**Kick-off memo: guarded camera drone with a removable light bar**

Survey and inspection firms buy from our catalogue. They fly through cellars, tanks and roof spaces, wearing video goggles, and they need light there. We want a small first-person-view (FPV) quadcopter with guarded propellers and a clip-on light bar.

**Volume.** 1,000 a year with the light. The same aircraft also sells without it, in much larger numbers.

**Needs**
- Fits a case recess 235 mm wide, 205 mm long and 95 mm high, ready to fly with the light on.
- At most 550 g with light and battery.
- Hovers for 0.18 h with all lights on, drawing 170 W at a nominal 14.8 V.
- Separate forward and downward beams, switched by radio, with at least 25 W going into the forward light and 12 W into the downward one.
- The camera looks at least 70° up and 75° down.
- Survives flying into a wall at 2 m/s.
- Can stand switched on, on the ground, in 30 °C air. Dry use only.
- Battery and light go on and off without tools.

**Must work with**
- USB-C for data and charging (15 V, 2 A). The port takes an 8 kV contact discharge to IEC 61000-4-2.
- microSD cards.
- Our hand controller, on 2.4 and 5.8 GHz.

**Money and shop.** Works cost for the complete lit aircraft is to stay under $400. We are plastics moulders with a bench for small electronics. Our tools open straight in two halves, and we can afford a slide in one of them at most. Tooling that only the lit version uses must pay for itself within a year.

**Design reasoning**

**1. What the brief asks in numbers**
- Energy: 170 W × 0.18 h = 30.6 Wh.
- Lift: 550 g is 5.4 N, or 1.35 N a rotor.
- Wall hit: stopping from 2 m/s within 2 mm is 2² / (2 × 0.002) = 1,000 m/s², about 100 g. The camera mount has to take this.

**2. Rotors that the case allows**
- I choose four 76 mm propellers on axes 118 mm apart across and 91 mm fore and aft. With 94 mm guard rings the aircraft is 212 × 185 mm.
- 89 mm propellers in like rings need 238 × 211 mm, which misses the recess both ways. 83 mm ones would fit, at 226 × 199 mm.
- 64 mm propellers have 0.71 of the disc area, so hover power rises by 1/√0.71. The estimated 118 W for hover becomes 140 W, and with 49 W for the light that passes 170 W.

**3. A guard that is hollow but opens straight**
- An open channel twists easily, and a closed tube cannot leave a two-part tool. So each ring is split: the guard forms the outer wall and floor, and the upper shell forms the crown and duct.
- Screwed together they make a box up to 7.5 mm wide and 9.5 mm high with 1.2 mm walls. Twelve screws round the rings and four in the webs close it.
- The propeller tips clear the duct by about 1.6 mm.
- Guard and shell are PC-ABS, for toughness.
- The motors stand on a separate lower frame of PA6-GF30, which is stiffer. Its arms are troughs that also carry the motor leads. At 2.5 times the weight a motor pulls 3.4 N. At 35 mm inboard, 3.4 × 35 / 27 mm³ is about 4 MPa in the open trough.
- One arm cover fits all four arms.

**4. Rotors without gears**
- A gear stage at up to 30,000 rpm would add mass, noise and wear. Each propeller sits directly on an outrunner motor.
- At 3,600 rpm/V the motor gives 2.65 mN m an ampere. Hover needs an estimated 4 A, or 10.6 mN m at 462 g, against 12 mN m continuous. At the 506 g added up below it is 11.6 mN m, too close for an estimate, so stronger motors are needed. The 11.5 A limit gives 30 mN m.
- Two flanged 2 × 5 mm ball bearings carry the shaft, whose head takes the thrust over the bell.
- Base and bell are turned and milled from 7075-T6. The shaft is hardened, ground stainless steel.

**5. A clear view up and down**
- The camera tilts about an axis near the front of the nose. The opening is 32 mm wide and wraps over the brow and under the chin.
- Stops stand at 90° up and 95° down, and the controller uses 80° and 85°.
- A geared servo's backlash would show in the picture, so a flat motor drives the head directly. A 20 g head that is 1 mm out of balance needs 0.2 mN m, and the motor gives 4.
- The motor side alone locates the head. The idler floats 0.6 mm each way, so the bent cradle need not be exact.
- The camera's lead leaves through the idler. It comes with plugs fitted, so pivot and cradle are slotted to take it from the side.
- Four silicone dampers are meant to keep rotor vibration out of the picture. Their stiffness, and their hold at 100 g, are still to be worked out.

**6. Cooling while standing still**
- Relying on rotor air fails on the ground. Processor (3 W) and radio (2.6 W) press through gel pads on a die-cast sink in the belly.
- A 20 mm fan draws air past the camera, over the boards and out between the sink's ribs. At an estimated 0.5 l/s, 5.6 W warms that air by 5.6 / (1.2 × 0.5) = 9 K. All that the main board draws, 14.8 × 0.8 = 11.8 W, would make it 20 K.

**7. A battery that slides in from the tail**
- Four 2.15 Ah pouch cells in series give 14.8 × 2.15 = 31.8 Wh.
- A pack loaded from below would take the heat sink's place, so it slides in over the deck. Two latches are pinched to free it, with about 5.5 N on each pad.
- Pads as long as the pack would meet a post or pipe together with its end, so they stop 2 mm short of it. Under the pack the guard's deck runs on as a bumper, 4 mm past the pack's end.
- Its blade plug stands on the motor controller. Keys on the plug sit in slots of the guard, and the controller's screws stand in slots, so plug and bay line up before the board is tightened.

**8. Light across the waist**
- Lamps under the nose would stand in the camera's downward view, and the belly has only 2.6 mm of ground clearance. The bar goes across the back.
- Each LED runs at 0.8 A and about 9 V, or 7.2 W. Four forward make 28.8 W and two downward 14.4 W.
- Their pin sinks stand at the edge of the front rotors' intake. The price is that the bar, with its screw heads, reaches up to 10 mm over each front bore.
- The downward LEDs sit 49 mm from the nearest rotor axis, just outside the ring's 47 mm radius. The ring blocks much of the light that leaves them inward.
- Two sprung legs hook 1.3 mm under ledges in the shell, against foam pads. A socket in the shell's shelf feeds the bar.
- The bar has five plastic pieces. Five moulds would hardly pay back in a year at 1,000 bars, so I print them in PA12 powder.

**Making**
- Moulded: frame and arm covers (PA6-GF30); guard, shell, camera cage, bumper strips and camera front (PC-ABS); battery case (PC-ABS V0); propellers (PC); port covers (TPU). Draft runs along each tool's opening, except at two wall ends over the guard's bumper, which are still to be redrafted. Only the guard has a slide, for two screw holes at the nose.
- Die-cast A380: belly sink and camera back.
- Laser-cut and bent 5052-H32: cradle and bracket.
- Turned 6061-T6: lens ring, idler pivot and idler housing.
- Bought: motor windings and magnets, tilt motor, bearings, camera, cells, connectors, fan, LEDs and screws.

**Assembly and service**
1. Screw heat sink, main board and sensor modules into the frame, then lay the motor controller on its posts.
2. Fit the motors, solder their leads and close the arm covers.
3. Add port covers and guard, then tighten the controller's screws through the deck.
4. Build the camera in its cradle, hang it on its bracket, mate the plugs through the deck's hatch and close the hatch with the bracket.
5. Fit shell, camera cage and propellers.
6. Hook on the bar, plug in its lead and slide in the battery.

A propeller changes with two screws. The motor controller, and under it the main board, are reached by taking off camera cage, shell, camera bracket and guard.

**Check against the brief**

The changes asked for below are still missing from the model that follows, and all of them hold up its release.
- Case recess: met, 212 × 185 × 82.3 mm, the height taken over a lid screw's head. 83 mm propellers make it 226 × 199 mm, with the downward LEDs moved out to clear the larger rings; longer feet and a taller pack have 12.7 mm of height to share.
- Mass: to be checked by weighing. 462 g is estimated and adding up the pieces gives about 506 g, which is 44 g inside, but larger cells, rings and motors add to it.
- Hover 0.18 h at 170 W, 14.8 V: missed by the estimate. The pack holds only 4 % more than 170 W needs, with no landing reserve, and at 506 g hover takes 118 × (506/462)^1.5 = 135 W, or 184 W with the light. Propellers near 83 mm, lighter pieces and larger cells in a taller pack and bay must bring the power down and add a reserve on which the flight controller lands. For 170 W the whole aircraft may then weigh 462 × ((170 − 49) / (118 × 76/83))^(2/3) = 498 g, and as hover then takes 10.6 × 498/462 × 83/76 = 12.5 mN m a rotor, it needs stronger motors. Thrust estimates run from just under the weight, at which it would not fly, to 2.5 times it, so thrust is the first thing to measure.
- Light power: met, 28.8 W and 14.4 W. Holding it is to be tested: the small sinks need rotor air, and the beams dim from 70 °C.
- Separate switching by radio: provided for, with one of the receiver's two channels for each beam. The receiver is shut in under a screwed cap.
- Camera tilt: met, 80° up and 85° down along the lens's axis. Near both ends, brow, chin and the light's front box cut into the edge of the wide picture.
- Wall at 2 m/s: to be tested. The battery's latch pads are a weak spot at the tail, and a broken latch could drop the pack in flight. The guard's bumper reaches 6 mm further aft than the pads, below fingers and the pack's way out, and the pack's own end 2 mm. A slanting or short bar can still strike a pad, so the pack needs a further catch that holds it when a latch has broken.
- Standing in 30 °C air: missed while hot sinks lie open to the hand, and the cooling is to be tested. The sink is estimated at 35 K over the air, and most of the electronics switch off at 75 °C. The belly sink at 65 °C and the sinks of LEDs and light driver at 70 °C can burn a hand; plastic grilles must keep fingers off them, longer feet make room for the belly's, and the cooling be tested with these on. The grilles' slots, which must stop a finger and still pass the air, are to be worked out. Copper on the motor controller and the pack's board also runs hot at full current. Beside the cells that is a fire risk: thicker copper or a lower current limit, still to be worked out, must keep it cool.
- Dry use: met. Only the lens window is sealed.
- Battery and light without tools: met. Two fingers pinch the pack's latches; the bar's legs press inward by hand, with 1.6 mm of room for their 1.3 mm hooks, and its plug pulls out.
- USB-C, microSD and both radio bands: provided for. The two sockets stand on the main board behind their covers; the USB-C one has a long body, which brings its mouth level with the frame's outside. Whether the radio module and the bar's receiver understand your hand controller isn't shown: I need its protocol from you, and both links must then be tried.
- 8 kV discharge: to be tested. A clamp array guards the data and CC lines.
- One slide at most: met once the guard's side walls are redrafted at the tail. Their ends lean out over the bumper, by 0.2 mm aft and up to 0.7 mm sideways, and would lock the tool. Above the bumper they must lean inward; then the slide at the nose stays the only one.
- Tooling payback: not costed. The bar's plastic pieces need no moulds, which leaves a steel-rule die for its foam pads and, unless a stock section fits, an extrusion die for its LED sinks. Their prices must still be set against what 1,000 bars bring in.
- Works cost under $400: not costed. Printed bar pieces, direct drives, the shared arm cover and the single slide serve it, but a priced parts list with labour has to be drawn up before release.

design.py (build123d, millimetres) builds the pieces and their assembly, and ends with product, the parts list, where each made piece names the folder of its shop programs. Its other words: bodies: what moves as one, the first standing still; joins: how the copies of a body hold; joints: a tree, each at 0 in the pose drawn; after: joints that move first; holds_by: the pair that keeps a setting, or hand, or load; stops: copies that meet at the end of a range; cables: drawn only; order: each copy with the way it comes from, and how far; show: about six seconds of the product at work; comes_out: pulls right out; limbs: a latch, tab or flap that bends as part of its piece; yearly: how many are made in a year; spec: the ratings, loads, sizes and flows of such a product; drives: what moves each axis; tools: tool points with their payload; balances: it walks, flies, swims or balances. Part 1 of 4:

FILE: design.py
"""Guarded FPV quadcopter with a clip-on light bar. The nose points to -y; airframe and bar pieces share the origin on the floor between the rotors."""

import functools
import math

from build123d import *


# Rotor axes
ROTOR_X, ROTOR_Y = 59, 45.5
CORNERS = [(-1, -1), (1, -1), (1, 1), (-1, 1)]  # front left, front right, rear right, rear left, as one faces the nose
ROTORS = [(sx * ROTOR_X, sy * ROTOR_Y) for sx, sy in CORNERS]
ROTOR_TURNS = [-30, -48, 20, 75]

# Thread-forming screws in plastic: pilot and clearance holes by screw size
PILOT = {1.4: 1.1, 1.7: 1.35, 2: 1.6}
CLEAR = {1.4: 1.6, 1.6: 1.8, 1.7: 1.9, 2: 2.2}

# Guard rings and the seams of the body
WALL = 1.2
RING_R, BORE_R, RING_FOOT_R = 47, 39.5, 43.8
RING_TOP, SEAM_Z, BORE_SEAM_Z, RING_BOTTOM = 35.7, 33.7, 28.3, 26.2
SKIRT_BOTTOM, SKIRT_ANGLE, SKIRT_HALF = 20.8, 54.5, (21, 29.5)
SKIRT_CORE_Z, SKIRT_WALL = 22.6, 1  # the ring's channel runs down into each skirt
LIP_BLEND = (3.4, 1.4)  # the front lips sweep up into the cheeks: length, rise
WAIST_X = 77  # where the web between a front and a rear ring ends
RIM_Z, NOSE_Y, TAIL_Y = 17.3, -65, 76
DECK_Z = 22  # top of the floor under the battery
GUARD_SIDE = [(RIM_Z, 19.9), (DECK_Z, 21.4), (RING_BOTTOM + 0.6, 21.9), (SEAM_Z, 22.1)]  # height, half width
WEB_SCREWS = [(x, 0) for x in (-64, -34, 34, 64)]
WEB_SEAT_Z, RING_SEAT_Z, RING_HEAD_Z = 29.2, BORE_SEAM_Z + 0.1, RING_BOTTOM + WALL
RING_SCREW_R, RING_SCREW_ANGLES = 41.85, (-38, 3, 112)  # from below, sunk in the rings' flat undersides
RING_RIB_ANGLES, RING_RIB_DEPTH = (-18, 25, 45, 65, 88), 2  # ribs of the shell that enter the guard's channel and tie the two halves
FRAME_SCREWS = [(sx * 14, y) for y in (-59, 68) for sx in (-1, 1)]
FRAME_BOSS_Z, FRAME_PILOT = 19.2, 0.8  # the frame's bosses enter the guard's by so much
DECK_WINDOWS = [(0, -9.2, 14.2, 12), (0, -29.7, 34, 20.4)]  # for the battery's plug, and a hatch over the main board's sockets: x, y, width, length
GUARD_GATE = (0, 4)
CATCH_X, CATCH_Y = 19.8, 73  # ribs that the battery's latches hook behind
BAY_PLAY, BAY_RIBS_Y, BAY_RIB_TOP, RAIL_X = 0.2, (0, 53), 25.5, 8  # what guides the battery
STOP_X, STOP_Y, STOP_TOP = 9, -19, 31  # two walls that stop the battery and carry its plug
BUMPER_HALF, BUMPER_Y, BUMPER_Z = 23.3, (74, 91.9), (18.5, DECK_Z - 0.3)  # the deck runs on under the battery's end and its latch pads

# Upper shell. Rows: y, half width at the seam, half width and height of the shoulder, height of ridge and crown
HULL = [(NOSE_Y, 23.4, 21, 59.2, 61, 60.2), (-54, 23.2, 21, 59.6, 62.2, 61.2), (-38, 23, 20.8, 59.8, 62.4, 62.3), (-15, 22.8, 20.6, 59.8, 62.2, 62.6),
        (15, 22.6, 20.4, 59.6, 62, 62.5), (45, 22.4, 20.3, 59, 61.2, 61.6), (TAIL_Y, 22.1, 20.1, 58.2, 60.1, 60.4)]
RIDGE_X = 15.8
PANEL = [(60.4, 14.2, -57.5, -18.5, 5), (63.8, 10.6, -46, -22.5, 3)]  # raised panel over the satellite antenna: z, half width, y from, y to, corner
SHELF_Z, SHELF_X, RAMP_X = 39, 27.5, 44.5
VENT_X, VENT_Y, LEDGE_Z = (22.9, 26.5), (-8, 8), 37.3  # slots beside the fuselage, and the flat ledges under which the saddle hooks
OUTLET, OUTLET_BODY, OUTLET_NOSE, OUTLET_SHOULDER_Z = (25.2, 14), (4, 7), (3.4, 6), 37.55  # accessory socket, flush in the shelf

# Camera cage. Rows: as for the shell, then half width and height of the knee and of the chin
CAGE = [(*HULL[0], 21.3, 22, 19.3, RIM_Z), (-67, 23.35, 20.95, 59, 60.8, 60.1, 21.2, 22.4, 19.2, 17.8), (-73, 23.2, 20.9, 57.8, 59.6, 59.2, 21, 25.6, 18.7, 23.8),
        (-81, 22.8, 20.85, 54.8, 56.9, 56.9, 20.9, 29.6, 18.2, 27.9), (-84, 21.6, 20.8, 52.8, 55.4, 55.4, 20.8, 31.6, 17.9, 29.9)]
CAGE_WALL, CAGE_X = 1.4, 23.6
OPENING_X, OPENING_Z, BROW_Y, SILL_Y = 16, (23.6, 58.2), -68.5, -68
CAGE_LUG_L, CAGE_LUG_Z = 1.8, 45.8  # lugs that enter the shell
NOSE_SCREW_X, NOSE_SCREW_Z = 25.4, 30.7
TAB_X, TAB_Y, TAB_Z = 28.8, (-79, -75), (28.1, 33.5)
STRIP_X, STRIP_Z, STRIP_W, STRIP_L, STRIP_T, STRIP_SINK, STRIP_PEGS = 18.9, 42.6, 3, 23, 1.2, 0.4, 7

# Lower frame
FRAME_WALL, FRAME_PART_Z, BELLY_Z, FRAME_HALF = 1.3, 10, 4.3, 19.4
FRAME_SIDE = [(-66.8, 15), (-56.5, BELLY_Z), (60, BELLY_Z), (TAIL_Y + 0.3, 15)]  # underside: y, z
FLOOR_Z = BELLY_Z + FRAME_WALL
CUP_R, CUP_BOTTOM, CUP_TOP = 9.2, 5.6, 14.2
ARM_ANGLE, ARM_W = 9, 8
ARM_DEPTH = [(3, 6.3), (9, 5.9), (24, 4.2), (35, 2.7), (39, 1.5), (42, 1.2)]  # along the arm from the motor, height of its underside
ARM_FLARE = [(4.5, 3.4), (7, 1.9), (9.5, 0.9), (12.5, 0.25), (16, 0)]  # along the arm, and how much wider each side is where it flows into the cup
BRACE_ANGLE, BRACE_L, BRACE_W, BRACE_Z = 40, 53, 2.8, (7.5, 14)
FOOT_X, FOOT_Y = 17.4, 52.6
COVER_FROM, COVER_TO, COVER_SCREW, COVER_CORNER = 9.6, 39.3, 24, 3  # one cover fits all four arms: it ends at the cup and does not wrap it
WIRE_NOTCH_W, WIRE_NOTCH_Z = 4.2, 10.8
PORT_Y, PORT_W = 0, 14  # USB-C on one side, microSD on the other
USB_SOCKET, CARD_SOCKET = (8.9, 10, 3.2), (14, 15, 1.9)  # width, depth, height
STRAP_T, STRAP_Z, STRAP_BEND_X, ANCHOR_X, ANCHOR_W = 0.6, 14.5, -9.3, 12, 1.4  # a port cover's strap and its anchor in the frame
VISION_X, VISION_Y, VISION_SEAT_Z = 10, (56, 68), 10.5
VISION_SCREWS = [(-7, 52), (7, 52)]

SINK_WINDOW, COUNTERSUNK_D = (23, 79), 4.5  # ISO 10642 M2
SINK_Y, RIB_PITCH, RIB_COUNT, RIB_BOTTOM = -15.2, 3.4, 7, 2.6
SINK_TOP, SINK_FLANGE_Y, SINK_POCKET_Y = FLOOR_Z + 1.3, (-55.6, -1.8), (-52.7, -17.8)
GRILLE_Y, GRILLE_SLOT = [(-16, 1.5), (3.5, 22)], 1.6  # two banks of slots between the ribs, where the fan's air leaves
SINK_SCREWS = [(sx * 14.2, y) for y in (-34, -7.5) for sx in (-1, 1)]
MAIN_Z, MAIN_T, MAIN_Y, BOARD_HALF = 10.6, 1, (-53, 24), 16.5
MAIN_SCREWS = [(sx * 13.5, y) for y in (-43, -16.8) for sx in (-1, 1)]
MAIN_POSTS = [(-13.5, 13), (13.5, 13)]  # screwed posts behind the two ports
MAIN_PLUGS = {"camera": (0.8, -35.5), "tilt": (9, -26.5), "satellite": (-9, -26.5), "link": (-6.8, 21.6), "vision": (8.6, 21.6), "inertial": (1.7, 12.4), "fan": (7.5, -21.8)}
COAX = [(sx * 11.7, -35 - 2.6 * sy) for sx, sy in CORNERS]
BOARD_CORNER, BOARD_HOLE = 1.5, 2.2
CHIP_Y, CHIP_W, CHIP_T, GEL_T, SHIELD_T, SHIELD_W, SHIELD_WINDOW = -26, 14, 1, 0.5, 0.2, 20, 14.6
SHIELD_Z = MAIN_Z - CHIP_T - GEL_T - SHIELD_T
RADIO_Y, RADIO_SIZE = -44.3, (15, 13, 1.6)
STANDOFF_H = 4
ESC_Z, ESC_T, ESC_Y = MAIN_Z + MAIN_T + STANDOFF_H, 1.2, (-20, 42)
ESC_SCREWS = MAIN_SCREWS[2:] + [(sx * 13.5, 38.8) for sx in (-1, 1)]
ESC_SLOT, ESC_ACCESS = 3.4, 5  # the plug's keys place this board: its screws stand in slots and are driven through the deck
PHASE_X, PHASE_Y = 15.1, [[first + 8 * k for k in range(3)] for first in (-9.2, 14.8)]  # pads for the leads of a front and a rear motor
AUX_PADS, AUX_Y, ESC_LINK = (3.4, 5.8), -17.6, (0, 39.5)  # pads for the accessory socket, socket for the main board's cable
PLUG_Y, PLUG_HALF, PLUG_Z, PLUG_KEY = -12, 6.5, (24.9, 32.9), (7.9, 1.5)  # the keys on its sides: how far out, how thick
BLADES, BLADE_Z, BLADE_SIZE = [-5, -3, -1, 1, 3, 5], 28, (0.6, 4)
DATA_PINS, DATA_Z = (-2, 2), 31.6
IMU_Y, IMU_SEAT_Z = 36, 10.2
IMU_SCREWS = [(-5.5, IMU_Y - 7.5), (5.5, IMU_Y - 7.5), (0, IMU_Y + 7.5)]
GNSS_Y, GNSS_Z, GNSS_SIZE, GNSS_T, PATCH_W = -32.5, 55.2, (29, 27), 1, 18
GNSS_PLUG = (-11.5, -24.5)
GNSS_SCREWS = [(-11.8, GNSS_Y - 10.6), (11.8, GNSS_Y + 10.6)]
ANTENNA_Y = 6.4
ANTENNAS = [(sx * 30.5, sy * ANTENNA_Y) for sx, sy in CORNERS]

# Rotor motor, about its own axis, heights from the floor
BASE_Z, BASE_T, BASE_D, TUBE_D, TUBE_TOP = 12, 2.2, 15.4, 6.5, 22.4
MOTOR_SCREW_R, MOTOR_SCREW_ANGLE, MOTOR_SEAT_Z = 5.3, 60, BASE_Z - 1.8
BASE_SCALLOP = (7.4, 3.2)  # centre radius, radius
SHOULDER_D, STATOR_Z, STATOR_H, STATOR_D = 7.4, 16.5, 5.6, 14
BEARING_D, BEARING_W, FLANGE_D, FLANGE_T, SHAFT_D = 5, 2.3, 6.1, 0.6, 2  # F682ZZ
SEAT_PRESS = 0.01  # interference of a pressed bearing ring
TUBE_BORE = BEARING_D - SEAT_PRESS
CAN_D, CAN_BORE, CAN_Z = 18, 17, (15.2, 24.8)
BELL_Z, BELL_RIM_Z, BELL_TOP, BELL_HUB_D, BELL_NOSE_D = 24, 25.3, 27, 10.6, 2.8
BELL_SCALLOP = (9.4, 3.7)
SPIGOT_D, SPIGOT_H = 3.6, 1.6
CLIP_T, CLIP_GROOVE_D = 0.4, 1.5  # DIN 6799 1.5
CLIP_GAP = 0.3  # takes the stack's scatter: the inner rings are bonded under a 3 N preload, and the clip is only a safety
CLIP_Z = BASE_Z - FLANGE_T - CLIP_GAP - CLIP_T
SHAFT_Z, SHAFT_PRESS = (CLIP_Z - 0.8, BELL_TOP + SPIGOT_H), 0.018  # 0.006 to 0.020 tight in the reamed bell, and 0.004 still when it is hot
SHAFT_HEAD, SHAFT_RELIEF = (2.8, 0.5), (1.8, 0.4)  # the head bears on the spigot and takes the thrust; the relief under it clears the grinding wheel
JOURNAL_D = SHAFT_D - 0.02  # slides through the bearings, with room for retaining compound

# Propeller, 76 mm with 81 mm pitch over the outer half of the blade
HUB_D, HUB_TOP, PROP_SCREW_R, PROP_SCREW_HEAD = 11.4, 32.5, 3.3, (3.7, 0.9)
# Rows: radius, chord, blade angle, sweep, height of the middle, thickness. The sections' centres lie on one line, so that spinning pulls a blade and does not bend it.
BLADE = [(4.4, 6.8, 17, 0, 28.75, 3), (6.5, 7.1, 25, 0.1, 28.55, 2.2), (9, 8.2, 32, 0.1, 28.4, 1.7), (15, 11.6, 35.5, 0.1, 28.3, 1.35), (22, 13.8, 30.4, -0.1, 28.1, 1.2),
         (29, 12.8, 24, -0.4, 28.3, 1.15), (34, 9.8, 20.8, -0.6, 28.4, 1.1), (37.8, 4.4, 18.8, -0.7, 28.5, 1.1)]  # the tip keeps the least wall that the mould fills
BLADE_EDGE, BLADE_CAMBER = 0.3, 0.05  # thickness of the trailing edge, camber as a part of the chord
BLADE_NOSE, BLADE_TAIL = 1, 1.7  # lengths of the elliptic nose and of the taper to the trailing edge, in thicknesses
BLADE_TURN = 90  # first blade from the line of the screws, which then lie between the roots

# Camera. Its pieces stand about the tilt axis.
TILT_Y, TILT_Z, TILT_RANGE = -72, 43, (-90, 95)  # about +x: 90 up to 95 down, of which the controller uses 80 and 85
HEAD_W, HEAD_H, HEAD_CUT, HEAD_WALL = 26.6, 23, (4.4, 3.2), 1.1
HEAD_FRONT, HEAD_BACK = -8, 10.4
HEAD_SCREWS = [(sx * 8.4, sz * 6.8) for sx, sz in CORNERS]
SENSOR_Y, SENSOR_T = 4, 1
CAMERA_PAD, PEDESTAL = (9, 8, GEL_T), (10.4, 9)  # carry the sensor's heat into the cast back
BACK_SLOT, BACK_SLOT_PITCH, BACK_SLOT_FLOOR = (1.5, 6), 3, 6.9  # core the pedestal into fins
LENS_RING_D, LENS_FRONT, LENS_SEAT_D, WINDOW_D, WINDOW_T = 22, -11.5, 17.6, 15.6, 0.8
DISC_D, DISC_T, NECK_D, PIVOT_FLANGE_D = 17.6, 1.2, 7, 9
STUB_H, STUB_GRIP, STUB_LEAD = NECK_D - 0.2, 0.1, 0.5  # the tilt rotor's square stub; behind a lead-in, its seat in the head's front is so much narrower
DISC_X = HEAD_W / 2
TILT_CASE_X = (DISC_X + DISC_T + 0.2, 17.9)
TILT_SCREW_R = 6.2
TILT_SPIGOT = (6.96, 0.5)  # centres the motor in the cradle's reamed bore
IDLER_BORE, IDLER_BEARING, SLEEVE = 3.3, (5, 8, 2.5), (2.5, 3.5, 6.5)  # MR85ZZ, and a tube round the cable
# The camera's lead comes with both plugs on. It enters pivot, sleeve and cradle from the side; only bearing and housing are closed rings, and its slim plug passes them end first.
CAMERA_LEAD, CAMERA_PLUG = 1.2, (10, 3, 1.2)
PIVOT_SLOT, SLEEVE_SLIT, CRADLE_SLOT, CRADLE_SLOT_LEAD = 1.5, 0.1, 2, 0.8
# The motor alone locates the head. The idler gives way to the cradle's bends: 0.6 each way along the axis, 0.7 fore and aft, and 2 degrees of skew.
IDLER_DISC_T, IDLER_FLOAT, IDLER_SLOT = 1, 0.6, (3, 2)  # the slots for the housing's screws
IDLER_X = (DISC_X + IDLER_DISC_T + IDLER_FLOAT, TILT_CASE_X[1])
IDLER_JOURNAL, IDLER_LAND, IDLER_STEM = IDLER_BEARING[0] - 0.04, 0.8, 4.7  # a short land that slides and rocks in the inner ring
IDLER_SEAT = IDLER_BEARING[1] - SEAT_PRESS
STOP_PIN, STOP_R, STOP_SLOT, STOP_PIN_X = (1.5, 4), 6.2, (2, 1.7), 12  # ISO 2338 pin in the pivot's disc; width and depth of its slot in the housing
STOP_ARC = [90 - tilt + math.copysign(math.degrees((STOP_SLOT[0] - STOP_PIN[0]) / 2 / STOP_R), tilt) for tilt in TILT_RANGE[::-1]]
SHEET_T, BEND_R = 1, 1
CRADLE_Y, CRADLE_ARM_R, CRADLE_BORE = -56.5, 8.4, 7
DAMPER_GAP, DAMPER_HOLE, EAR_R = 5, 3, 3.2
DAMPERS = [(-13.6, 54.2), (13.6, 54.2), (-9.5, 28.5), (9.5, 28.5)]
BRACKET_Y = CRADLE_Y + SHEET_T + DAMPER_GAP
BRACKET_SCREWS = [(-8, -44), (8, -44)]
BRACKET_HALF = 12.7
# The bracket's foot closes the hatch and carries the fan, which draws air past the camera and drives it over the boards and out through the belly sink
HATCH_HALF, HATCH_Y, HATCH_EAR = 18, (-41.5, -19.3), (10.4, -13.6)  # its ears cover the ways to the controller's front screws: x from, y to
HATCH_NOTCH_X, HATCH_NOTCH_Y = 13, (-38.8, -31)  # for the cables
FAN_Y, FAN_W, FAN_H, FAN_BORE, FAN_PITCH = -30, 20, 10, 18.5, 16
FAN_SCREWS = [(s * FAN_PITCH / 2, s * FAN_PITCH / 2) for s in (-1, 1)]

# Battery
PACK_HALF, PACK_Y, PACK_Z, PACK_PART_Z, PACK_WALL = 16.9, (-8, 88), (22.3, 58.4), 26.2, 1  # 3.7 is free over the cells, which may grow by 3
PACK_NECK_Y, PACK_END_HALF = 71.5, 14.5
WELD_Z, WELD_LIP, WELD_PLAY, WELD_RIDGE = PACK_PART_Z - 0.7, 0.4, 0.05, (0.45, 0.3)  # step joint with an energy director, 3.2 from the horn on the tray's floor
CELL, CELL_Y, CELL_TAB, TAB_SLOT, TAB_PAD_X = (31, 70, 7.6), 1.5, (6, 0.2), (6.8, 0.8), 10.2
TAB_FOLD, CELL_PAD = 2, (24, 60, 1.5)  # slack in each tab, and soft foam on the top cell, for the stack's growth
LATCH_X, LATCH_Y, LATCH_Z, BARB_X, LATCH_SWING = (17.9, 19.7), (62, 86), (23.6, 33.7), 20.5, 5.5
PADDLE_X, PADDLE_Y, PADDLE_TOP, PADDLE_RIBS = (19.9, 21.7), TAIL_Y + 2, 46, (79.5, 82, 84.5)  # the finger pads rise above the rear rings; pinched hard, they come to rest on the case
BMS_Y, BMS_T, BMS_SIZE, BMS_Z = -2, 1, (30, 31), 38.9
BUTTON_Y, BMS_PLUGS = 80, {"button": (10.3, -0.4), "thermistor": (-10.3, 7.2)}
CELL_SENSOR_X = -5.6  # the thermistor lies on the top cell's end, beside a tab
CELL_Z = [PACK_Z[0] + PACK_WALL + (k + 0.5) * CELL[2] for k in range(4)]

# Light bar
LED_X, LED_Z, DOWN_LED = (47, 69), 54, (91, -8)
LED_PLATE, LED_PLATE_T, LED_FRAME_T, LED_WINDOW = 20, 1.2, 1.3, 12
PIN_PITCH, PIN_W, PIN_COUNT, PIN_H, PIN_BASE = 2.65, 1.15, 8, 7, 2.5
PIN_SINK_W = (PIN_COUNT - 1) * PIN_PITCH + PIN_W
LED_SCREWS = [(-3 * PIN_PITCH, 2 * PIN_PITCH), (3 * PIN_PITCH, 2 * PIN_PITCH)]  # where two slots cross; the COB's holes are 16 apart
FACE_Y, WING_Y, BAR_BACK_Y = -14, (-13, -10.6), -8
LED_SEAT_Y, DOWN_SEAT_Z = -11.7, 44.6
BAR_TOP, BAR_TIP, BAR_BOTTOM, BAR_BEVEL = 69.6, 104.4, 39.2, 2
PRONG_X, PRONG_Z, PRONG_T = (33.2, 35.5), (51.5, 53.9), 1  # two prongs at the edge of each inner air window
TRAY_X, TRAY_Y, TRAY_Z = (79.6, 105.6), (-20.8, 4.8), (40.3, 49)
ARCH_X, ARCH_TOP = (80.4, 101.4), 65
SADDLE_Z, SADDLE_HALF, SADDLE_Y = (64.2, 66.5), 20, (-20, 32)
LEG_X, HOOK_X = (24.5, 26.3), VENT_X[1] + 1.3
SHOULDER = [(20.75, 60.1), (21.15, 58), (21.65, 55)]  # the saddle's flanks, 0.2 from the fuselage
WING_ROOT_X = 22.9
CARRIER_SCREWS, SADDLE_SEAT_Z = [(-15, -14.5), (15, -14.5)], SADDLE_Z[0] + 0.4
BEAM_Y, BEAM_TOP, BEAM_END = -19.5, 72.3, 28  # the carrier's middle, between front box and housing
GUSSET_X, GUSSET_Y = (SADDLE_HALF + 0.4, LED_X[0]), -2.5  # stiffens a wing's neck from behind
PADS, PAD_SIZE, PAD_CORNER = [(0, -6), (0, 16)], (16, 8, 2.5), 1.5  # foam, which the hooks squeeze by a third
HOUSING_Y, HOUSING_TOP, HOUSING_WALL = (-7.6, 32), 77.9, 1.5
HOUSING_POSTS = [(14.5, -2), (-14.5, 26.4), (-14.5, -2), (14.5, 26.4)]  # the lid's two screws, then the saddle's two
DRIVER_Z, DRIVER_T, DRIVER_SIZE, DRIVER_TAPE = 70.4, 1.2, (35.6, 35.4), 0.3
DRIVER_Y, DRIVER_PLUG = sum(HOUSING_Y) / 2, (0, -2.6)
LID_Z, TONGUE_HALF, LID_SUNK = (78.4, 81.4), 12.8, (0.8, 1.7)  # only the front screw's head stands proud
LEAD_Y, LEAD_Z = 11.4, 75  # where the red leads leave the housing
LEAD_PLUG_X, LEAD_POLES = 14.5, [LEAD_Y + 1.25 * (k - 5.5) for k in range(12)]  # a JST GH plug for each wing
LEAD_CLIPS, VENT_SLOTS = (51, 63.5), (6, 4, 2.4)  # hooks behind the wings; count, pitch and width of the slots in the housing's back
INLET, INLET_Z, INLET_WINDOW = (13.3, 19), DRIVER_Z - 1, (8.6, 3)  # the supply's two-pole plug under the driver
THERMISTOR, THERMISTOR_OUT = (1.3, 3, 1.2), 7.5  # between the pins of each LED's sink
BOX = [(-66, 9.4, 60.8, 70.2, 1), (-63.5, 11.6, 61.2, 72, 2.5), (-60, 12.7, 61.6, 73.4, 3), (-52, 12.8, 61.6, 74.6, 3), (-40, 12.8, 61.6, 74.6, 3)]  # y, half width, z from, z to, corner
BOX_STEP_Y, LUG_X, LUG_Y, LUG_D, LUG_TOP = -58, 15, -52, 4, 71.6

TOP, BOTTOM = (Align.CENTER, Align.CENTER, Align.MAX), (Align.CENTER, Align.CENTER, Align.MIN)


def slope(degrees):
    return math.tan(math.radians(degrees))


def polar(r, degrees):
    return r * math.cos(math.radians(degrees)), r * math.sin(math.radians(degrees))


def across(y):
    """The upright plane at y, with x to the right and z up."""
    return Plane.XZ.offset(-y)


def block(x0, x1, y0, y1, z0, z1):
    return Solid.make_box(abs(x1 - x0), abs(y1 - y0), abs(z1 - z0), Plane((min(x0, x1), min(y0, y1), min(z0, z1))))


def peg(d, root, tip, draft=1.0):
    """A boss or a cored hole along z, d across at its tip and wider by the draft at its root."""
    plane, length = Plane((0, 0, root), z_dir=(0, 0, tip - root)), abs(tip - root)
    return Solid.make_cone(d / 2 + length * slope(draft), d / 2, length, plane) if draft else Solid.make_cylinder(d / 2, length, plane)


def stack(*levels):
    """A drafted body through rounded rectangles: z, half width, y from, y to, corner radius."""
    with BuildPart() as body:
        for z, half, y0, y1, corner in levels:
            with BuildSketch(Plane.XY.offset(z)), Locations((0, (y0 + y1) / 2)):
                RectangleRounded(2 * half, y1 - y0, corner)
        loft(ruled=True)
    return body.part


def pad(width, length, root, tip, corner=0.5, draft=1.0):
    """A rib, pad or cored window along z, width by length at its tip."""
    more = abs(tip - root) * slope(draft)
    return stack((root, width / 2 + more, -length / 2 - more, length / 2 + more, corner + more), (tip, width / 2, -length / 2, length / 2, corner))


def turned(*outline):
    """A body of revolution about z. A corner is (r, z), or (r, z, radius) if it is rounded."""
    with BuildPart() as body:
        with BuildSketch(Plane.XZ):
            add(shape(*outline))
        revolve(axis=Axis.Z)
    return body.part


def shape(*outline):
    """A flat face through corners (u, v) or (u, v, radius)."""
    area = sum(a[0] * b[1] - b[0] * a[1] for a, b in zip(outline, outline[1:] + outline[:1]))
    with BuildSketch() as face:
        Polygon(*[p[:2] for p in (outline if area > 0 else outline[::-1])], align=None)
        for u, v, radius in (p for p in outline if len(p) == 3):
            fillet(face.vertices().sort_by_distance((u, v, 0))[0], radius)
    return face.sketch


def prism(plane, length, *outline):
    """An outline on a plane, drawn out by half the length to each side."""
    with BuildPart() as body:
        with BuildSketch(plane):
            add(shape(*outline))
        extrude(amount=length / 2, both=True)
    return body.part


def mirrored(half):
    """The corners of a symmetric outline, from those of its right half."""
    return [*half, *[(-p[0], *p[1:]) for p in reversed(half)]]


def from_nose(corner, degrees):
    """The place of a ring's feature: its +x points so many degrees outward from straight ahead (astern on the rear rings)."""
    sx, sy = corner
    return Location((sx * ROTOR_X, sy * ROTOR_Y, 0), (0, 0, sy * (90 - sx * degrees)))


def toward_body(corner, degrees):
    """The place of an arm or brace: its +x runs from the motor to the body, swept so many degrees toward the near end."""
    sx, sy = corner
    return Location((sx * ROTOR_X, sy * ROTOR_Y, 0), (0, 0, (180 if sx > 0 else 0) - sx * sy * degrees))


ARMS = [toward_body(c, ARM_ANGLE) for c in CORNERS]
RING_SEATS = [from_nose(c, angle) for c in CORNERS for angle in RING_SCREW_ANGLES]
RING_SCREWS = [place * Pos(RING_SCREW_R, 0) for place in RING_SEATS]
MOTOR_SCREWS = [polar(MOTOR_SCREW_R, MOTOR_SCREW_ANGLE + 120 * k) for k in range(3)]
TILT_SCREWS = [polar(TILT_SCREW_R, 90 + 120 * k) for k in range(3)]
IDLER_SCREWS = [polar(TILT_SCREW_R, 210 + 60 * k) for k in range(3)]  # clear of the stop pin's slot
FEET = [(sx * FOOT_X, sy * FOOT_Y) for sx, sy in CORNERS]
CELL_SLOTS = [(sx * TAB_PAD_X, z - BMS_Z) for z in CELL_Z for sx in (-1, 1)]


# Upper shell and camera cage
def hull_section(row, inset, lower):
    """The fuselage's outline at one row: bowed sides, chamfered shoulders, two ridges and the crown between them."""
    y, side, shoulder, shoulder_z, ridge_z, crown_z = row[:6]
    seam, crease = (side - inset, SEAM_Z), (shoulder - 0.85 * inset, shoulder_z - 0.7 * inset)
    ridge, crown = (RIDGE_X - 0.2 * inset, ridge_z - 1.05 * inset), (9, crown_z - inset)
    curves = [[seam, (seam[0] - 0.5, (SEAM_Z + 3 * crease[1]) / 4), crease], [crease, ridge], [ridge, (13, ridge[1] + 0.3), (14, crown[1]), crown]]
    curves = [[a, b] for a, b in zip(lower, [*lower[1:], seam])] + curves
    left = [[(-x, z) for x, z in reversed(curve)] for curve in reversed(curves)]
    curves = [*curves, [crown, left[0][0]], *left, [left[-1][-1], lower[0]]]
    points = [[Vector(x, y, z) for x, z in curve] for curve in curves]
    return Wire([Edge.make_line(*p) if len(p) == 2 else Edge.make_bezier(*p) for p in points])


def hull(inset):
    """The fuselage above the seam; with an inset, the room in it, open at both ends."""
    rows = [(row[0] + (inset if row is HULL[-1] else -inset if row is HULL[0] else 0), *row[1:]) for row in HULL]
    return Solid.make_loft([hull_section(row, inset, [(row[1] - inset - 0.1, BORE_SEAM_Z + 2)]) for row in rows])


def ducts(inset, z0, z1, draft):
    """The four bores, narrowest at the seam inside the rings."""
    r0, r1 = (BORE_R + inset + (z - BORE_SEAM_Z) * slope(draft) for z in (z0, z1))
    return [Solid.make_cone(r0, r1, z1 - z0, Plane((x, y, z0))) for x, y in ROTORS]


def lip(inset=0.0):
    """The upper half of one ring, still solid."""
    low, top = BORE_SEAM_Z + 0.1 - inset, RING_TOP - inset
    return turned((BORE_R - 0.6 + inset, low), (BORE_R - 0.6 + inset, top - 3.9 + inset), (BORE_R + 1.1 + 0.4 * inset, top, 4.4 - inset),
                  (RING_R - 0.2 - inset, top, 1.9 - inset), (RING_R - inset, SEAM_Z), (RING_R - inset, low))


def shell_skin(inset=0.0):
    """Fuselage, duct lips and the webs between them as one solid; with an inset, the room under it."""
    low, top = BORE_SEAM_Z + 0.1 - inset, RING_TOP - inset
    with BuildPart() as skin:
        with Locations(*ROTORS):
            add(lip(inset))
        with BuildSketch(Plane.XY.offset(low)):  # flat webs between the lips' crowns
            Rectangle(2 * (WAIST_X - inset), 30)
            with Locations(*ROTORS):
                Circle(RING_R - 3, mode=Mode.SUBTRACT)
        extrude(amount=top - 0.2 - low)
        ramp = [(RAMP_X - 3.4 * inset, low), (RAMP_X - 3.4 * inset, SEAM_Z - 0.2), (SHELF_X - 0.15 * inset, SHELF_Z - inset, 4)]
        add(prism(Plane.XZ, 68, *mirrored(ramp)))
        add(hull(inset))
        add(stack(*[(z - inset, half - 0.4 * inset, y0 + 0.2 * inset, y1 - 0.4 * inset, r) for z, half, y0, y1, r in PANEL]))
        if inset:
            add(block(-120, 120, -110, 110, low - 1, SEAM_Z))
        add(ducts(inset, low - 2, 70, 0.8), mode=Mode.SUBTRACT)
    return skin.part


def shell_windows():
    """Hook slots and the window of the accessory socket."""
    with BuildPart() as windows:
        with Locations(*[(sx * sum(VENT_X) / 2, 0) for sx in (-1, 1)]):
            add(pad(VENT_X[1] - VENT_X[0], VENT_Y[1] - VENT_Y[0], SHELF_Z + 1, LEDGE_Z - 0.3))
        with Locations(OUTLET):
            add(pad(OUTLET_NOSE[0] + 0.3, OUTLET_NOSE[1] + 0.3, SHELF_Z + 1, LEDGE_Z - 0.3))
    return windows.part


def bay_frames():
    """A rib that holds the battery's front down, and an arch that closes the tail round it."""
    roof, root = PACK_Z[1] + BAY_PLAY, PANEL[1][0]
    with BuildPart() as frames:
        for y, low in ((BAY_RIBS_Y[0], roof), (CATCH_Y, SEAM_Z + 0.5)):
            with Locations((0, y)):
                add(pad(2 * CAGE_X, 0.95, root, low, 0.2, 0.5))
        with Locations((0, CATCH_Y)):
            add(pad(2 * (PACK_HALF + BAY_PLAY), 6, SEAM_Z, roof, 0.5, 0.5), mode=Mode.SUBTRACT)
        add(hull(WALL / 2), mode=Mode.INTERSECT)
    return frames.part


def ring_boss():
    """A screw boss on a duct's wall, on +x."""
    return Pos(RING_SCREW_R - 0.2, 0) * pad(3.2, 2.8, RING_TOP, RING_SEAT_Z, 1, 0.6) & lip(WALL / 2).rotate(Axis.Z, 180)


def ring_rib():
    """A rib across a lip, on +x. Its slanted end bears on the guard's outer wall and leads the shell in."""
    low, inner, outer = SEAM_Z - RING_RIB_DEPTH, BORE_R + 0.8, RING_R - 0.8
    rib = [(inner, low), (ring_side(low, WALL) - 0.1, low), (ring_side(SEAM_Z + 0.05, WALL) - 0.1, SEAM_Z + 0.05), (outer, SEAM_Z + 0.05), (outer, RING_TOP), (inner, RING_TOP)]
    return prism(Plane.XZ, 1, *rib) & lip(WALL / 2).rotate(Axis.Z, 180)


def lip_blend(sx):
    """Where a front lip meets the camera cage."""
    (length, rise), low = LIP_BLEND, RING_TOP - 0.7
    crown = turned((BORE_R + 1.3, low), (BORE_R + 2.6, RING_TOP + rise + 0.2), (RING_R - 2.2, RING_TOP + rise + 0.2), (RING_R - 1, low))
    sweep = [(CAGE_X - 1, low), (CAGE_X + length + 2, low), (CAGE_X + 0.3 * length, RING_TOP + 0.2, 3), (CAGE_X - 0.3, RING_TOP + rise + 0.3), (CAGE_X - 1, RING_TOP + rise + 0.3)]
    return Pos(sx * ROTOR_X, -ROTOR_Y) * crown & prism(across(NOSE_Y - 8), 20, *[(sx * p[0], *p[1:]) for p in sweep])


@functools.cache
def make_upper_shell():
    with BuildPart() as shell:
        add(shell_skin())
        add([lip_blend(sx) for sx in (-1, 1)])
        add(shell_skin(WALL), mode=Mode.SUBTRACT)
        add(block(-CAGE_X, CAGE_X, -100, NOSE_Y, 0, RING_TOP + 2), mode=Mode.SUBTRACT)
        with Locations(*WEB_SCREWS[::3]):
            add(peg(3.4, RING_TOP - 0.7, WEB_SEAT_Z))
        with Locations(*WEB_SCREWS[1:3]):
            add(peg(3.4, RING_TOP + 0.5, WEB_SEAT_Z))
        with Locations(*WEB_SCREWS):
            add(peg(PILOT[1.7], WEB_SEAT_Z, RING_TOP - WALL - 0.2, 0), mode=Mode.SUBTRACT)
        with Locations(*RING_SEATS):
            add(ring_boss())
        with Locations(*RING_SCREWS):
            add(peg(PILOT[1.4], RING_SEAT_Z, SEAM_Z - 0.3, 0), mode=Mode.SUBTRACT)
        with Locations(*[from_nose(c, angle) for c in CORNERS for angle in RING_RIB_ANGLES]):
            add(ring_rib())
        with Locations(*[(sx * (VENT_X[1] + 1.1), 0) for sx in (-1, 1)]):
            add(pad(2.8, VENT_Y[1] - VENT_Y[0] - 1.2, SHELF_Z - 0.85, LEDGE_Z))
        with Locations(*GNSS_SCREWS):
            add(peg(3.4, 61.6, GNSS_Z + GNSS_T))
            add(peg(PILOT[1.7], GNSS_Z + GNSS_T, 60.9, 0), mode=Mode.SUBTRACT)
        add(bay_frames())
        add(shell_windows(), mode=Mode.SUBTRACT)
    return shell.part


def cage_skin(inset=0.0):
    """The nose, tapering to its two cheeks; with an inset, the room in it, open at the rear."""
    sections = []
    for row in CAGE:
        lean = 1 if row in CAGE[:1] else 1.25
        y = row[0] + (inset if row in (CAGE[0], CAGE[-1]) else 0)
        lower = [(row[8] - 0.6 * inset, row[9] + lean * inset), (row[6] - inset, row[7] + 0.5 * inset)]
        sections.append(hull_section((y, *row[1:]), inset, lower))
    return Solid.make_loft(sections, ruled=True)


def cage_opening():
    """The camera's window; it wraps over the top and under the chin, so that the camera can look straight up and down."""
    with BuildPart() as opening:
        for y, (z0, z1) in ((NOSE_Y - 1.5, (OPENING_Z[0] + 2, OPENING_Z[1])), (BROW_Y, (TILT_Z, 70)), (SILL_Y, (10, TILT_Z))):
            for at in (y, -90):
                more = (NOSE_Y - at) * slope(1)
                with BuildSketch(across(at)), Locations((0, (z0 + z1) / 2)):
                    RectangleRounded(2 * (OPENING_X + more), z1 - z0 + 2 * more, 2)
            loft(ruled=True)
    return opening.part


def strip_outline(more=0.0):
    """The right bumper strip, seen from the front: its ends point toward the camera."""
    u, v = STRIP_W / 2 + more, STRIP_L / 2 + more
    return shape((u, -v + 2.1, 1.5), (u, v - 2.1, 1.5), (-0.5, v + 0.2, 0.7), (-u, v - 0.7, 0.6), (-u, -v + 0.7, 0.6), (-0.5, -v - 0.2, 0.7))


STRIP_PLACES = [across(CAGE[-1][0] + STRIP_SINK).location * Location((sx * STRIP_X, STRIP_Z, 0), (0, 0, 90 - 90 * sx)) for sx in (-1, 1)]


def cage_pockets():
    """What the front half of the mould sinks into the cage: the strips' beds and the screws' counterbores."""
    with BuildPart() as pockets:
        with BuildSketch(*[Plane(place) for place in STRIP_PLACES]):
            add(strip_outline(0.1))
        extrude(amount=2)
        with Locations(across(TAB_Y[0])), Locations((-NOSE_SCREW_X, NOSE_SCREW_Z), (NOSE_SCREW_X, NOSE_SCREW_Z)):
            add(peg(3.4, 8, -1.6, 0.6))
    return pockets.part


def cage_lugs():
    """Ribs inside the cheeks, whose ends enter the shell."""
    nose, ribs = across(NOSE_Y), cage_skin(CAGE_WALL / 2)
    with BuildPart() as lugs:
        for sx in (-1, 1):
            add(nose * Pos(sx * 21.2, CAGE_LUG_Z) * pad(1.7, 1.2, NOSE_Y - CAGE[-1][0] - 1, 0, 0.2, 0.6) & ribs)
            add(nose * Pos(sx * 20.95, CAGE_LUG_Z) * pad(0.9, 0.9, 0, -CAGE_LUG_L, 0.2, 3))
    return lugs.part


@functools.cache
def make_camera_cage():
    with BuildPart() as cage:
        add(cage_skin())
        for sx in (-1, 1):  # screw tabs, and the pads behind them that meet the rings' ends
            for y, more in ((TAB_Y[1], 0), (TAB_Y[0], -0.1)):
                with BuildSketch(across(y)):
                    add(shape((sx * 21.6, TAB_Z[0] - more), (sx * (TAB_X + more), TAB_Z[0] - more, 1.8), (sx * (TAB_X + more), TAB_Z[1] + more), (sx * 21.6, TAB_Z[1] + more)))
            loft(ruled=True)
            for y, more in ((TAB_Y[1], 0), (NOSE_Y, -0.12)):
                with BuildSketch(across(y)):
                    add(shape((sx * 21.6, TAB_Z[0] + more), (sx * (CAGE_X - 0.05 + more), TAB_Z[0] + more), (sx * (CAGE_X - 0.05 + more), TAB_Z[1] + more), (sx * 21.6, TAB_Z[1] + more)))
            loft(ruled=True)
            for y, less in ((BROW_Y, 0.08), (NOSE_Y, 0)):  # blend from the cheek into the ring's underside
                blend = [(20.4, DECK_Z + 1), (21.35 - less, DECK_Z + 1), (21.6 - less, RING_BOTTOM + less, 1.8), (CAGE_X - 0.18 - less, RING_BOTTOM + less), (CAGE_X - 0.18 - less, TAB_Z[0] + 1), (20.4, TAB_Z[0] + 1)]
                with BuildSketch(across(y)):
                    add(shape(*[(sx * p[0], *p[1:]) for p in blend]))
            loft(ruled=True)
        add(cage_skin(CAGE_WALL), mode=Mode.SUBTRACT)
        add([cage_opening(), cage_pockets()], mode=Mode.SUBTRACT)
        sill = [(OPENING_X, RIM_Z + 2), (OPENING_X, OPENING_Z[0] + 1.6), (OPENING_X - 0.6, OPENING_Z[0] + 1.6), (OPENING_X - 0.9, OPENING_Z[0], 1.2)]
        add(prism(across(SILL_Y + CAGE_WALL / 2), CAGE_WALL, *mirrored(sill)))
        add(cage_lugs())
        with Locations(across(TAB_Y[0])), Locations((-NOSE_SCREW_X, NOSE_SCREW_Z), (NOSE_SCREW_X, NOSE_SCREW_Z)):
            add(peg(CLEAR[1.7], 0, TAB_Y[0] - TAB_Y[1], 0), mode=Mode.SUBTRACT)
        with Locations(*STRIP_PLACES), Locations((-0.2, -STRIP_PEGS), (-0.2, STRIP_PEGS)):
            add(peg(1.3, 0, -CAGE_WALL, 0), mode=Mode.SUBTRACT)
    return cage.part


@functools.cache
def make_bumper_strip():
    with BuildPart() as strip:
        with BuildSketch():
            add(strip_outline())
        extrude(amount=STRIP_T)
        fillet(strip.faces().sort_by(Axis.Z)[-1].edges(), 0.4)
        with Locations((-0.2, -STRIP_PEGS), (-0.2, STRIP_PEGS)):  # locating pegs
            add(peg(1.2, 0, -1, 0))
    return strip.part

# Guard: the four rings' outer walls and the middle of the fuselage
def ring_side(z, inset=0.0):
    """The radius of a ring's conical outside at height z."""
    return RING_FOOT_R + (RING_R - RING_FOOT_R) * (z - RING_BOTTOM) / (SEAM_Z - RING_BOTTOM) - 1.09 * inset


def ring():
    """One ring, still solid, with the deeper skirt of its outer corner on +x."""
    with BuildPart() as below:
        add(block(-60, 60, -60, 60, 0, RING_BOTTOM))
        flank = [(SKIRT_HALF[0], SKIRT_BOTTOM, 3), (SKIRT_HALF[1] - 2.2, RING_BOTTOM, 4), (SKIRT_HALF[1] + 3, RING_BOTTOM), (SKIRT_HALF[1] + 3, SEAM_Z)]
        add(prism(Plane.YZ.offset(35), 40, *mirrored(flank)), mode=Mode.SUBTRACT)
    with BuildPart() as hoop:
        add(turned((BORE_R - 1, SKIRT_BOTTOM - 1), (ring_side(SKIRT_BOTTOM - 1), SKIRT_BOTTOM - 1), (RING_R, SEAM_Z), (BORE_R - 1, SEAM_Z)).rotate(Axis.Z, 180))
        add(below.part, mode=Mode.SUBTRACT)
        fillet([e for e in hoop.faces().filter_by(GeomType.CONE)[0].edges() if (e @ 0.5).Z < RING_BOTTOM + 0.1], 0.8)
    return hoop.part


def skirt_core(less=0.0):
    """The wedge that hollows the skirt on +x; less: how much thinner it leaves the walls."""
    low, top, wall = SKIRT_CORE_Z - less, BORE_SEAM_Z + 0.5, SKIRT_WALL - less
    bore = [(BORE_R + wall + (BORE_SEAM_Z - z) * slope(1), z) for z in (top, low)]
    outside = [(ring_side(low, wall), low), (ring_side(RING_BOTTOM, wall), RING_BOTTOM), (ring_side(RING_BOTTOM, wall) + 0.1, top)]
    flank = [(SKIRT_HALF[0] + 0.2 + less, low), (SKIRT_HALF[1] - 1.2 + less, top)]
    return turned(*bore, *outside).rotate(Axis.Z, 180) & prism(Plane.YZ.offset(35), 40, *mirrored(flank))


SKIRTS = [from_nose(c, SKIRT_ANGLE) for c in CORNERS]


def guard_skin(inset=0.0):
    """The guard as one solid; with an inset, the room above its floors."""
    low, top = RING_BOTTOM + inset, SEAM_Z + inset
    with BuildPart() as skin:
        with Locations(*SKIRTS):
            add(turned((BORE_R - 1, low), (ring_side(low, inset), low), (ring_side(top, inset), top), (BORE_R - 1, top)) if inset else ring())
        add(prism(Plane.XZ, 64, *mirrored([(WAIST_X - 5 - inset, low), (WAIST_X - 0.7 * inset, top)])))
        levels = [(DECK_Z - WALL + inset, GUARD_SIDE[1][1] - 0.1), GUARD_SIDE[2], (top, GUARD_SIDE[3][1])] if inset else GUARD_SIDE
        add(stack(*[(z, half - inset, NOSE_Y - 3, TAIL_Y + 3 * inset - 0.02 * (SEAM_Z - z), 1.5) for z, half in levels]))
        add(ducts(inset, RIM_Z - 1, top + 1, -1), mode=Mode.SUBTRACT)
    return skin.part


def guard_undersides():
    """What the lower half of the mould sinks into the guard: the room over the boards, and the screws' counterbores."""
    with BuildPart() as rooms:
        add(stack((RIM_Z - 1, GUARD_SIDE[0][1] - WALL + 0.1, NOSE_Y + WALL - 0.2, TAIL_Y - WALL - 0.3, 1), (DECK_Z - WALL, GUARD_SIDE[0][1] - WALL - 0.1, NOSE_Y + WALL, TAIL_Y - WALL - 0.5, 1)))
        add(ducts(WALL + 0.45, RIM_Z - 2, DECK_Z, 1), mode=Mode.SUBTRACT)
        with Locations(*WEB_SCREWS):
            add(peg(3.5, RING_BOTTOM - 1, WEB_SEAT_Z - WALL))
        with Locations(*RING_SCREWS):
            add(peg(2.85, RING_BOTTOM - 1, RING_HEAD_Z))
    return rooms.part


def guard_wells():
    """Wells in the deck for the heads of the frame's screws."""
    with BuildPart() as wells:
        with Locations(*FRAME_SCREWS):
            add(peg(4.1, DECK_Z + 0.5, FRAME_BOSS_Z + WALL))
    return wells.part


def deck_windows(more=0.0, low=DECK_Z - WALL - 0.5):
    """The hatch, the window through which the battery's plug and its two keys rise, and the driver's ways to the motor controller's screws."""
    with BuildPart() as windows:
        for x, y, width, length in DECK_WINDOWS:
            with Locations((x, y)):
                add(pad(width + more, length + more, DECK_Z + 0.5, low, min(width, length) / 14))
        with Locations((0, PLUG_Y)):
            add(pad(2 * PLUG_KEY[0] + 1 + more, PLUG_KEY[1] + 0.12 + more, DECK_Z + 0.5, low, 0.2, 0.5))
        with Locations(*[(x, y - 1.5) for x, y in ESC_SCREWS[:2]]):  # the front ones open into the hatch
            add(pad(ESC_ACCESS + more, ESC_ACCESS + 3 + more, DECK_Z + 0.5, low, 2))
        with Locations(*ESC_SCREWS[2:]):
            add(peg(ESC_ACCESS + more, DECK_Z + 0.5, low))
    return windows.part


def tail_bumper():
    """A shelf behind the deck that takes a blow before the battery and its latches do; hollow from below."""
    (y0, y1), (low, top) = BUMPER_Y, BUMPER_Z
    with BuildPart() as bumper:
        with Locations((0, (y0 + y1) / 2)):
            add(pad(2 * BUMPER_HALF, y1 - y0, top, low, 4))
        with Locations((0, (TAIL_Y + y1 - WALL) / 2)):
            add(pad(2 * (BUMPER_HALF - WALL), y1 - WALL - TAIL_Y, low - 0.5, top - WALL, 4 - WALL), mode=Mode.SUBTRACT)
    return bumper.part


def nose_pilots():
    """Pilot holes for the cage's screws, drawn by a slide."""
    with BuildPart() as pilots:
        with Locations(across(TAB_Y[1])), Locations((-NOSE_SCREW_X, NOSE_SCREW_Z), (NOSE_SCREW_X, NOSE_SCREW_Z)):
            add(peg(PILOT[1.7], 0.5, -4.6, 0))
    return pilots.part


@functools.cache
def make_guard():
    with BuildPart() as guard:
        add(guard_skin())
        add(tail_bumper())
        add(guard_skin(WALL), mode=Mode.SUBTRACT)
        add([place * skirt_core() for place in SKIRTS], mode=Mode.SUBTRACT)
        with Locations(*WEB_SCREWS):
            add(peg(5.6, RING_BOTTOM + 0.5, WEB_SEAT_Z))
        with Locations(*RING_SEATS):
            add(prism(Plane.XZ, 5.4, (BORE_R + 0.6, RING_BOTTOM + 0.6), (ring_side(RING_BOTTOM + 0.6, 0.6), RING_BOTTOM + 0.6), (ring_side(RING_SEAT_Z, 0.6), RING_SEAT_Z), (BORE_R + 0.6, RING_SEAT_Z)))
        for sx in (-1, 1):
            add(block(sx * CAGE_X, sx * (TAB_X + 1.4), TAB_Y[1] + WALL, TAB_Y[1] - 2, RING_BOTTOM + 0.8, SEAM_Z))  # seat and boss for the cage's tab
            add(block(sx * CAGE_X, sx * (NOSE_SCREW_X + 1.7), TAB_Y[1], TAB_Y[1] + 5.6, RING_BOTTOM + 0.8, SEAM_Z - 1.2))
            add(block(0, sx * (TAB_X + 0.15), -100, TAB_Y[1], 0, SEAM_Z), mode=Mode.SUBTRACT)
            with Locations((sx * (CATCH_X + 0.65), CATCH_Y + 1.2)):
                add(pad(1.3, 2.2, DECK_Z - 0.5, SEAM_Z, 0.3, 0.5))
            with Locations((sx * RAIL_X, CATCH_Y / 2)):  # the battery's rail, side guides and front stop
                add(pad(1, CATCH_Y, DECK_Z - 0.5, PACK_Z[0] - 0.1, 0.4))
            with Locations(*[(sx * (PACK_HALF + BAY_PLAY + 1.9), y) for y in BAY_RIBS_Y]):
                add(pad(3.8, 1, DECK_Z - 0.5, BAY_RIB_TOP, 0.4))
            with Locations((sx * STOP_X, (STOP_Y + PACK_Y[0] - 0.1) / 2)):
                add(pad(1.1, PACK_Y[0] - 0.1 - STOP_Y, DECK_Z - 0.5, STOP_TOP, 0.4, 0.5))
            with Locations(*[(sx * (STOP_X - 0.8), PLUG_Y + sy * (PLUG_KEY[1] / 2 + 0.7)) for sy in (-1, 1)]):  # cheeks of the slot that holds the plug's key
                add(pad(1.9, 1.05, DECK_Z - 0.5, STOP_TOP, 0.2, 0.5))
        with Locations(OUTLET):  # collar for the accessory socket
            add(pad(OUTLET_BODY[0] + 2.3, OUTLET_BODY[1] + 2.3, RING_BOTTOM + 0.5, RING_BOTTOM + 3.6, 1.5))
            add(pad(OUTLET_BODY[0] + 0.2, OUTLET_BODY[1] + 0.2, SEAM_Z, RING_BOTTOM + WALL, 0.4), mode=Mode.SUBTRACT)
        add(block(-CAGE_X, CAGE_X, -100, NOSE_Y, 0, SEAM_Z), mode=Mode.SUBTRACT)
        add(ducts(0, RIM_Z - 1, SEAM_Z, -1), mode=Mode.SUBTRACT)
        add(ducts(WALL + 0.15, BORE_SEAM_Z, SEAM_Z + 1, 0.8), mode=Mode.SUBTRACT)  # the shell's duct walls come down to here
        add(guard_undersides(), mode=Mode.SUBTRACT)
        with Locations(*FRAME_SCREWS):
            add(peg(6.6, DECK_Z - 0.5, FRAME_BOSS_Z - FRAME_PILOT))
            add(peg(4.15, FRAME_BOSS_Z - FRAME_PILOT, FRAME_BOSS_Z, 15), mode=Mode.SUBTRACT)
            add(peg(CLEAR[2], FRAME_BOSS_Z, DECK_Z, 0), mode=Mode.SUBTRACT)
        add(guard_wells(), mode=Mode.SUBTRACT)
        with Locations(*BRACKET_SCREWS):
            add(peg(3.4, DECK_Z - 0.5, RIM_Z))
            add(peg(PILOT[1.7], DECK_Z, RIM_Z, 0), mode=Mode.SUBTRACT)
        with Locations(GUARD_GATE):  # the stub of the sprue
            add(peg(3.4, DECK_Z - 0.5, RIM_Z))
        add(deck_windows(), mode=Mode.SUBTRACT)
        with Locations(*WEB_SCREWS):
            add(peg(CLEAR[1.7], RING_BOTTOM, SEAM_Z, 0), mode=Mode.SUBTRACT)
        with Locations(*RING_SCREWS):
            add(peg(CLEAR[1.4], RING_BOTTOM, RING_SEAT_Z, 0), mode=Mode.SUBTRACT)
        add(nose_pilots(), mode=Mode.SUBTRACT)
    return guard.part


# Lower frame: belly, four arms with their braces, motor cups and feet
def belly(inset=0.0):
    """The tub, widest at the parting; with an inset, the room in it."""
    (nose, nose_z), _, _, (tail, _) = FRAME_SIDE
    lean = 0.15 if inset else -0.12
    levels = [(BELLY_Z + inset, -2.2 + 0.6 * inset), (BELLY_Z + 2.2 + 0.4 * inset, -0.15), (FRAME_PART_Z, 0), (RIM_Z + inset, lean)]
    with BuildPart() as tub:
        add(stack(*[(z, FRAME_HALF - inset + more, nose + inset - more, tail - inset + more, 4 - inset + more) for z, more in levels]))
        (y0, z0), (y1, z1), (y2, z2), (y3, z3) = FRAME_SIDE
        under = [(y0 - 2, z0 + 2), (y1 + 3, z1 - 3), (y2 - 4.5, z2 - 3), (y3 + 3, z3 + 2)]
        add(prism(Plane.YZ, 60, *[(y, z + k * inset) for (y, z), k in zip(under, (1.4, 1.4, 1.2, 1.2))], (y3 + 3, 30), (y0 - 2, 30)), mode=Mode.INTERSECT)
    return tub.part


def along_arm(u, rows):
    """The value at u, on straight lines between rows (u, value)."""
    (u0, a), (u1, b) = next(pair for pair in zip(rows, rows[1:]) if u <= pair[1][0])
    return a + (b - a) * (u - u0) / (u1 - u0)


def arm(inset=0.0):
    """An arm's trough along +x from its motor, deeper toward the body; with an inset, the room in it."""
    flare = [(u, along_arm(u, ARM_DEPTH), 0 if inset else more) for u, more in ARM_FLARE[2 if inset else 0:]]
    run = [flare[-1], *[(u, z, 0) for u, z in ([*ARM_DEPTH[2:4], (38.6, 1.7)] if inset else ARM_DEPTH[2:])]]
    with BuildPart() as trough:
        for rows in (flare, run):
            for u, z, more in rows:
                with BuildSketch(Plane.YZ.offset(u)):
                    add(shape(*mirrored([(ARM_W / 2 + more - 0.7 - inset, z + inset, 2 - inset), (ARM_W / 2 + more - 0.9 * inset, FRAME_PART_Z + inset)])))
            loft(ruled=rows is run)
    return trough.part


def cover_ends(play=0.0):
    """What lies beyond an arm cover's ends, whose lower corners are round."""
    with BuildPart() as ends:
        for u, way in ((COVER_FROM, 1), (COVER_TO, -1)):
            u, low = u + way * play, FRAME_PART_Z + play
            corner = [(u + way * 4.2, low - 0.3), (u + way * 0.2, low + 0.3, COVER_CORNER), (u - way * 0.1, RIM_Z + 1), (u - way * 7, RIM_Z + 1), (u - way * 7, low - 0.3)]
            add(prism(Plane.XZ, 3 * ARM_W, *corner))
    return ends.part


def cover_seats():
    """The arm's walls rise at both ends and round off the cover's seam."""
    with BuildPart() as seats:
        add(cover_skin() & cover_ends())
        with Locations(((COVER_FROM + COVER_TO) / 2 - 0.15, 0)):
            add(pad(COVER_TO - COVER_FROM + 0.1, ARM_W - 2.3, RIM_Z + 1, FRAME_PART_Z - 0.1, 0.3), mode=Mode.SUBTRACT)
    return seats.part


def cup(inset=0.0):
    low = CUP_BOTTOM + inset
    rim = [(CUP_R - inset, CUP_TOP + inset)] if inset else [(CUP_R, FRAME_PART_Z), (CUP_R - 0.1, CUP_TOP)]
    return turned((0, low), (CUP_R - 0.15 - inset, low, 3.2 - inset), *rim, (0, rim[-1][1]))


def frame_counterbores():
    """What the lower half of the mould sinks into the frame: pockets for the screws of motors, arm covers and heat sink."""
    with BuildPart() as pockets:
        with Locations(*ARMS):
            with Locations(*MOTOR_SCREWS):
                add(peg(3.4, CUP_BOTTOM - 1, MOTOR_SEAT_Z))
            with Locations((COVER_SCREW, 0)):
                add(peg(2.9, 2, FRAME_PART_Z - WALL))
        with Locations(*SINK_SCREWS):
            add(peg(CLEAR[2], BELLY_Z - 0.5, BELLY_Z + (COUNTERSUNK_D - CLEAR[2]) / 2, 45))
            add(peg(CLEAR[2], BELLY_Z, FLOOR_Z, 0))
    return pockets.part


def foot_cores():
    """The feet are cored from inside."""
    with BuildPart() as cores:
        with Locations(*[(x - math.copysign(1.2, x), y) for x, y in FEET]):
            add(peg(2, FLOOR_Z + 1.5, 2.2, 4))
    return cores.part


def frame_windows():
    """Openings in the belly for the heat sink and the vision module."""
    with BuildPart() as windows:
        with Locations((0, SINK_Y)):
            add(pad(*SINK_WINDOW, FLOOR_Z + 0.5, BELLY_Z - 0.5, 2))
        with Locations((0, sum(VISION_Y) / 2)):
            add(pad(2 * VISION_X + 0.3, VISION_Y[1] - VISION_Y[0] + 0.3, 13, BELLY_Z - 0.5, 1.5))
    return windows.part
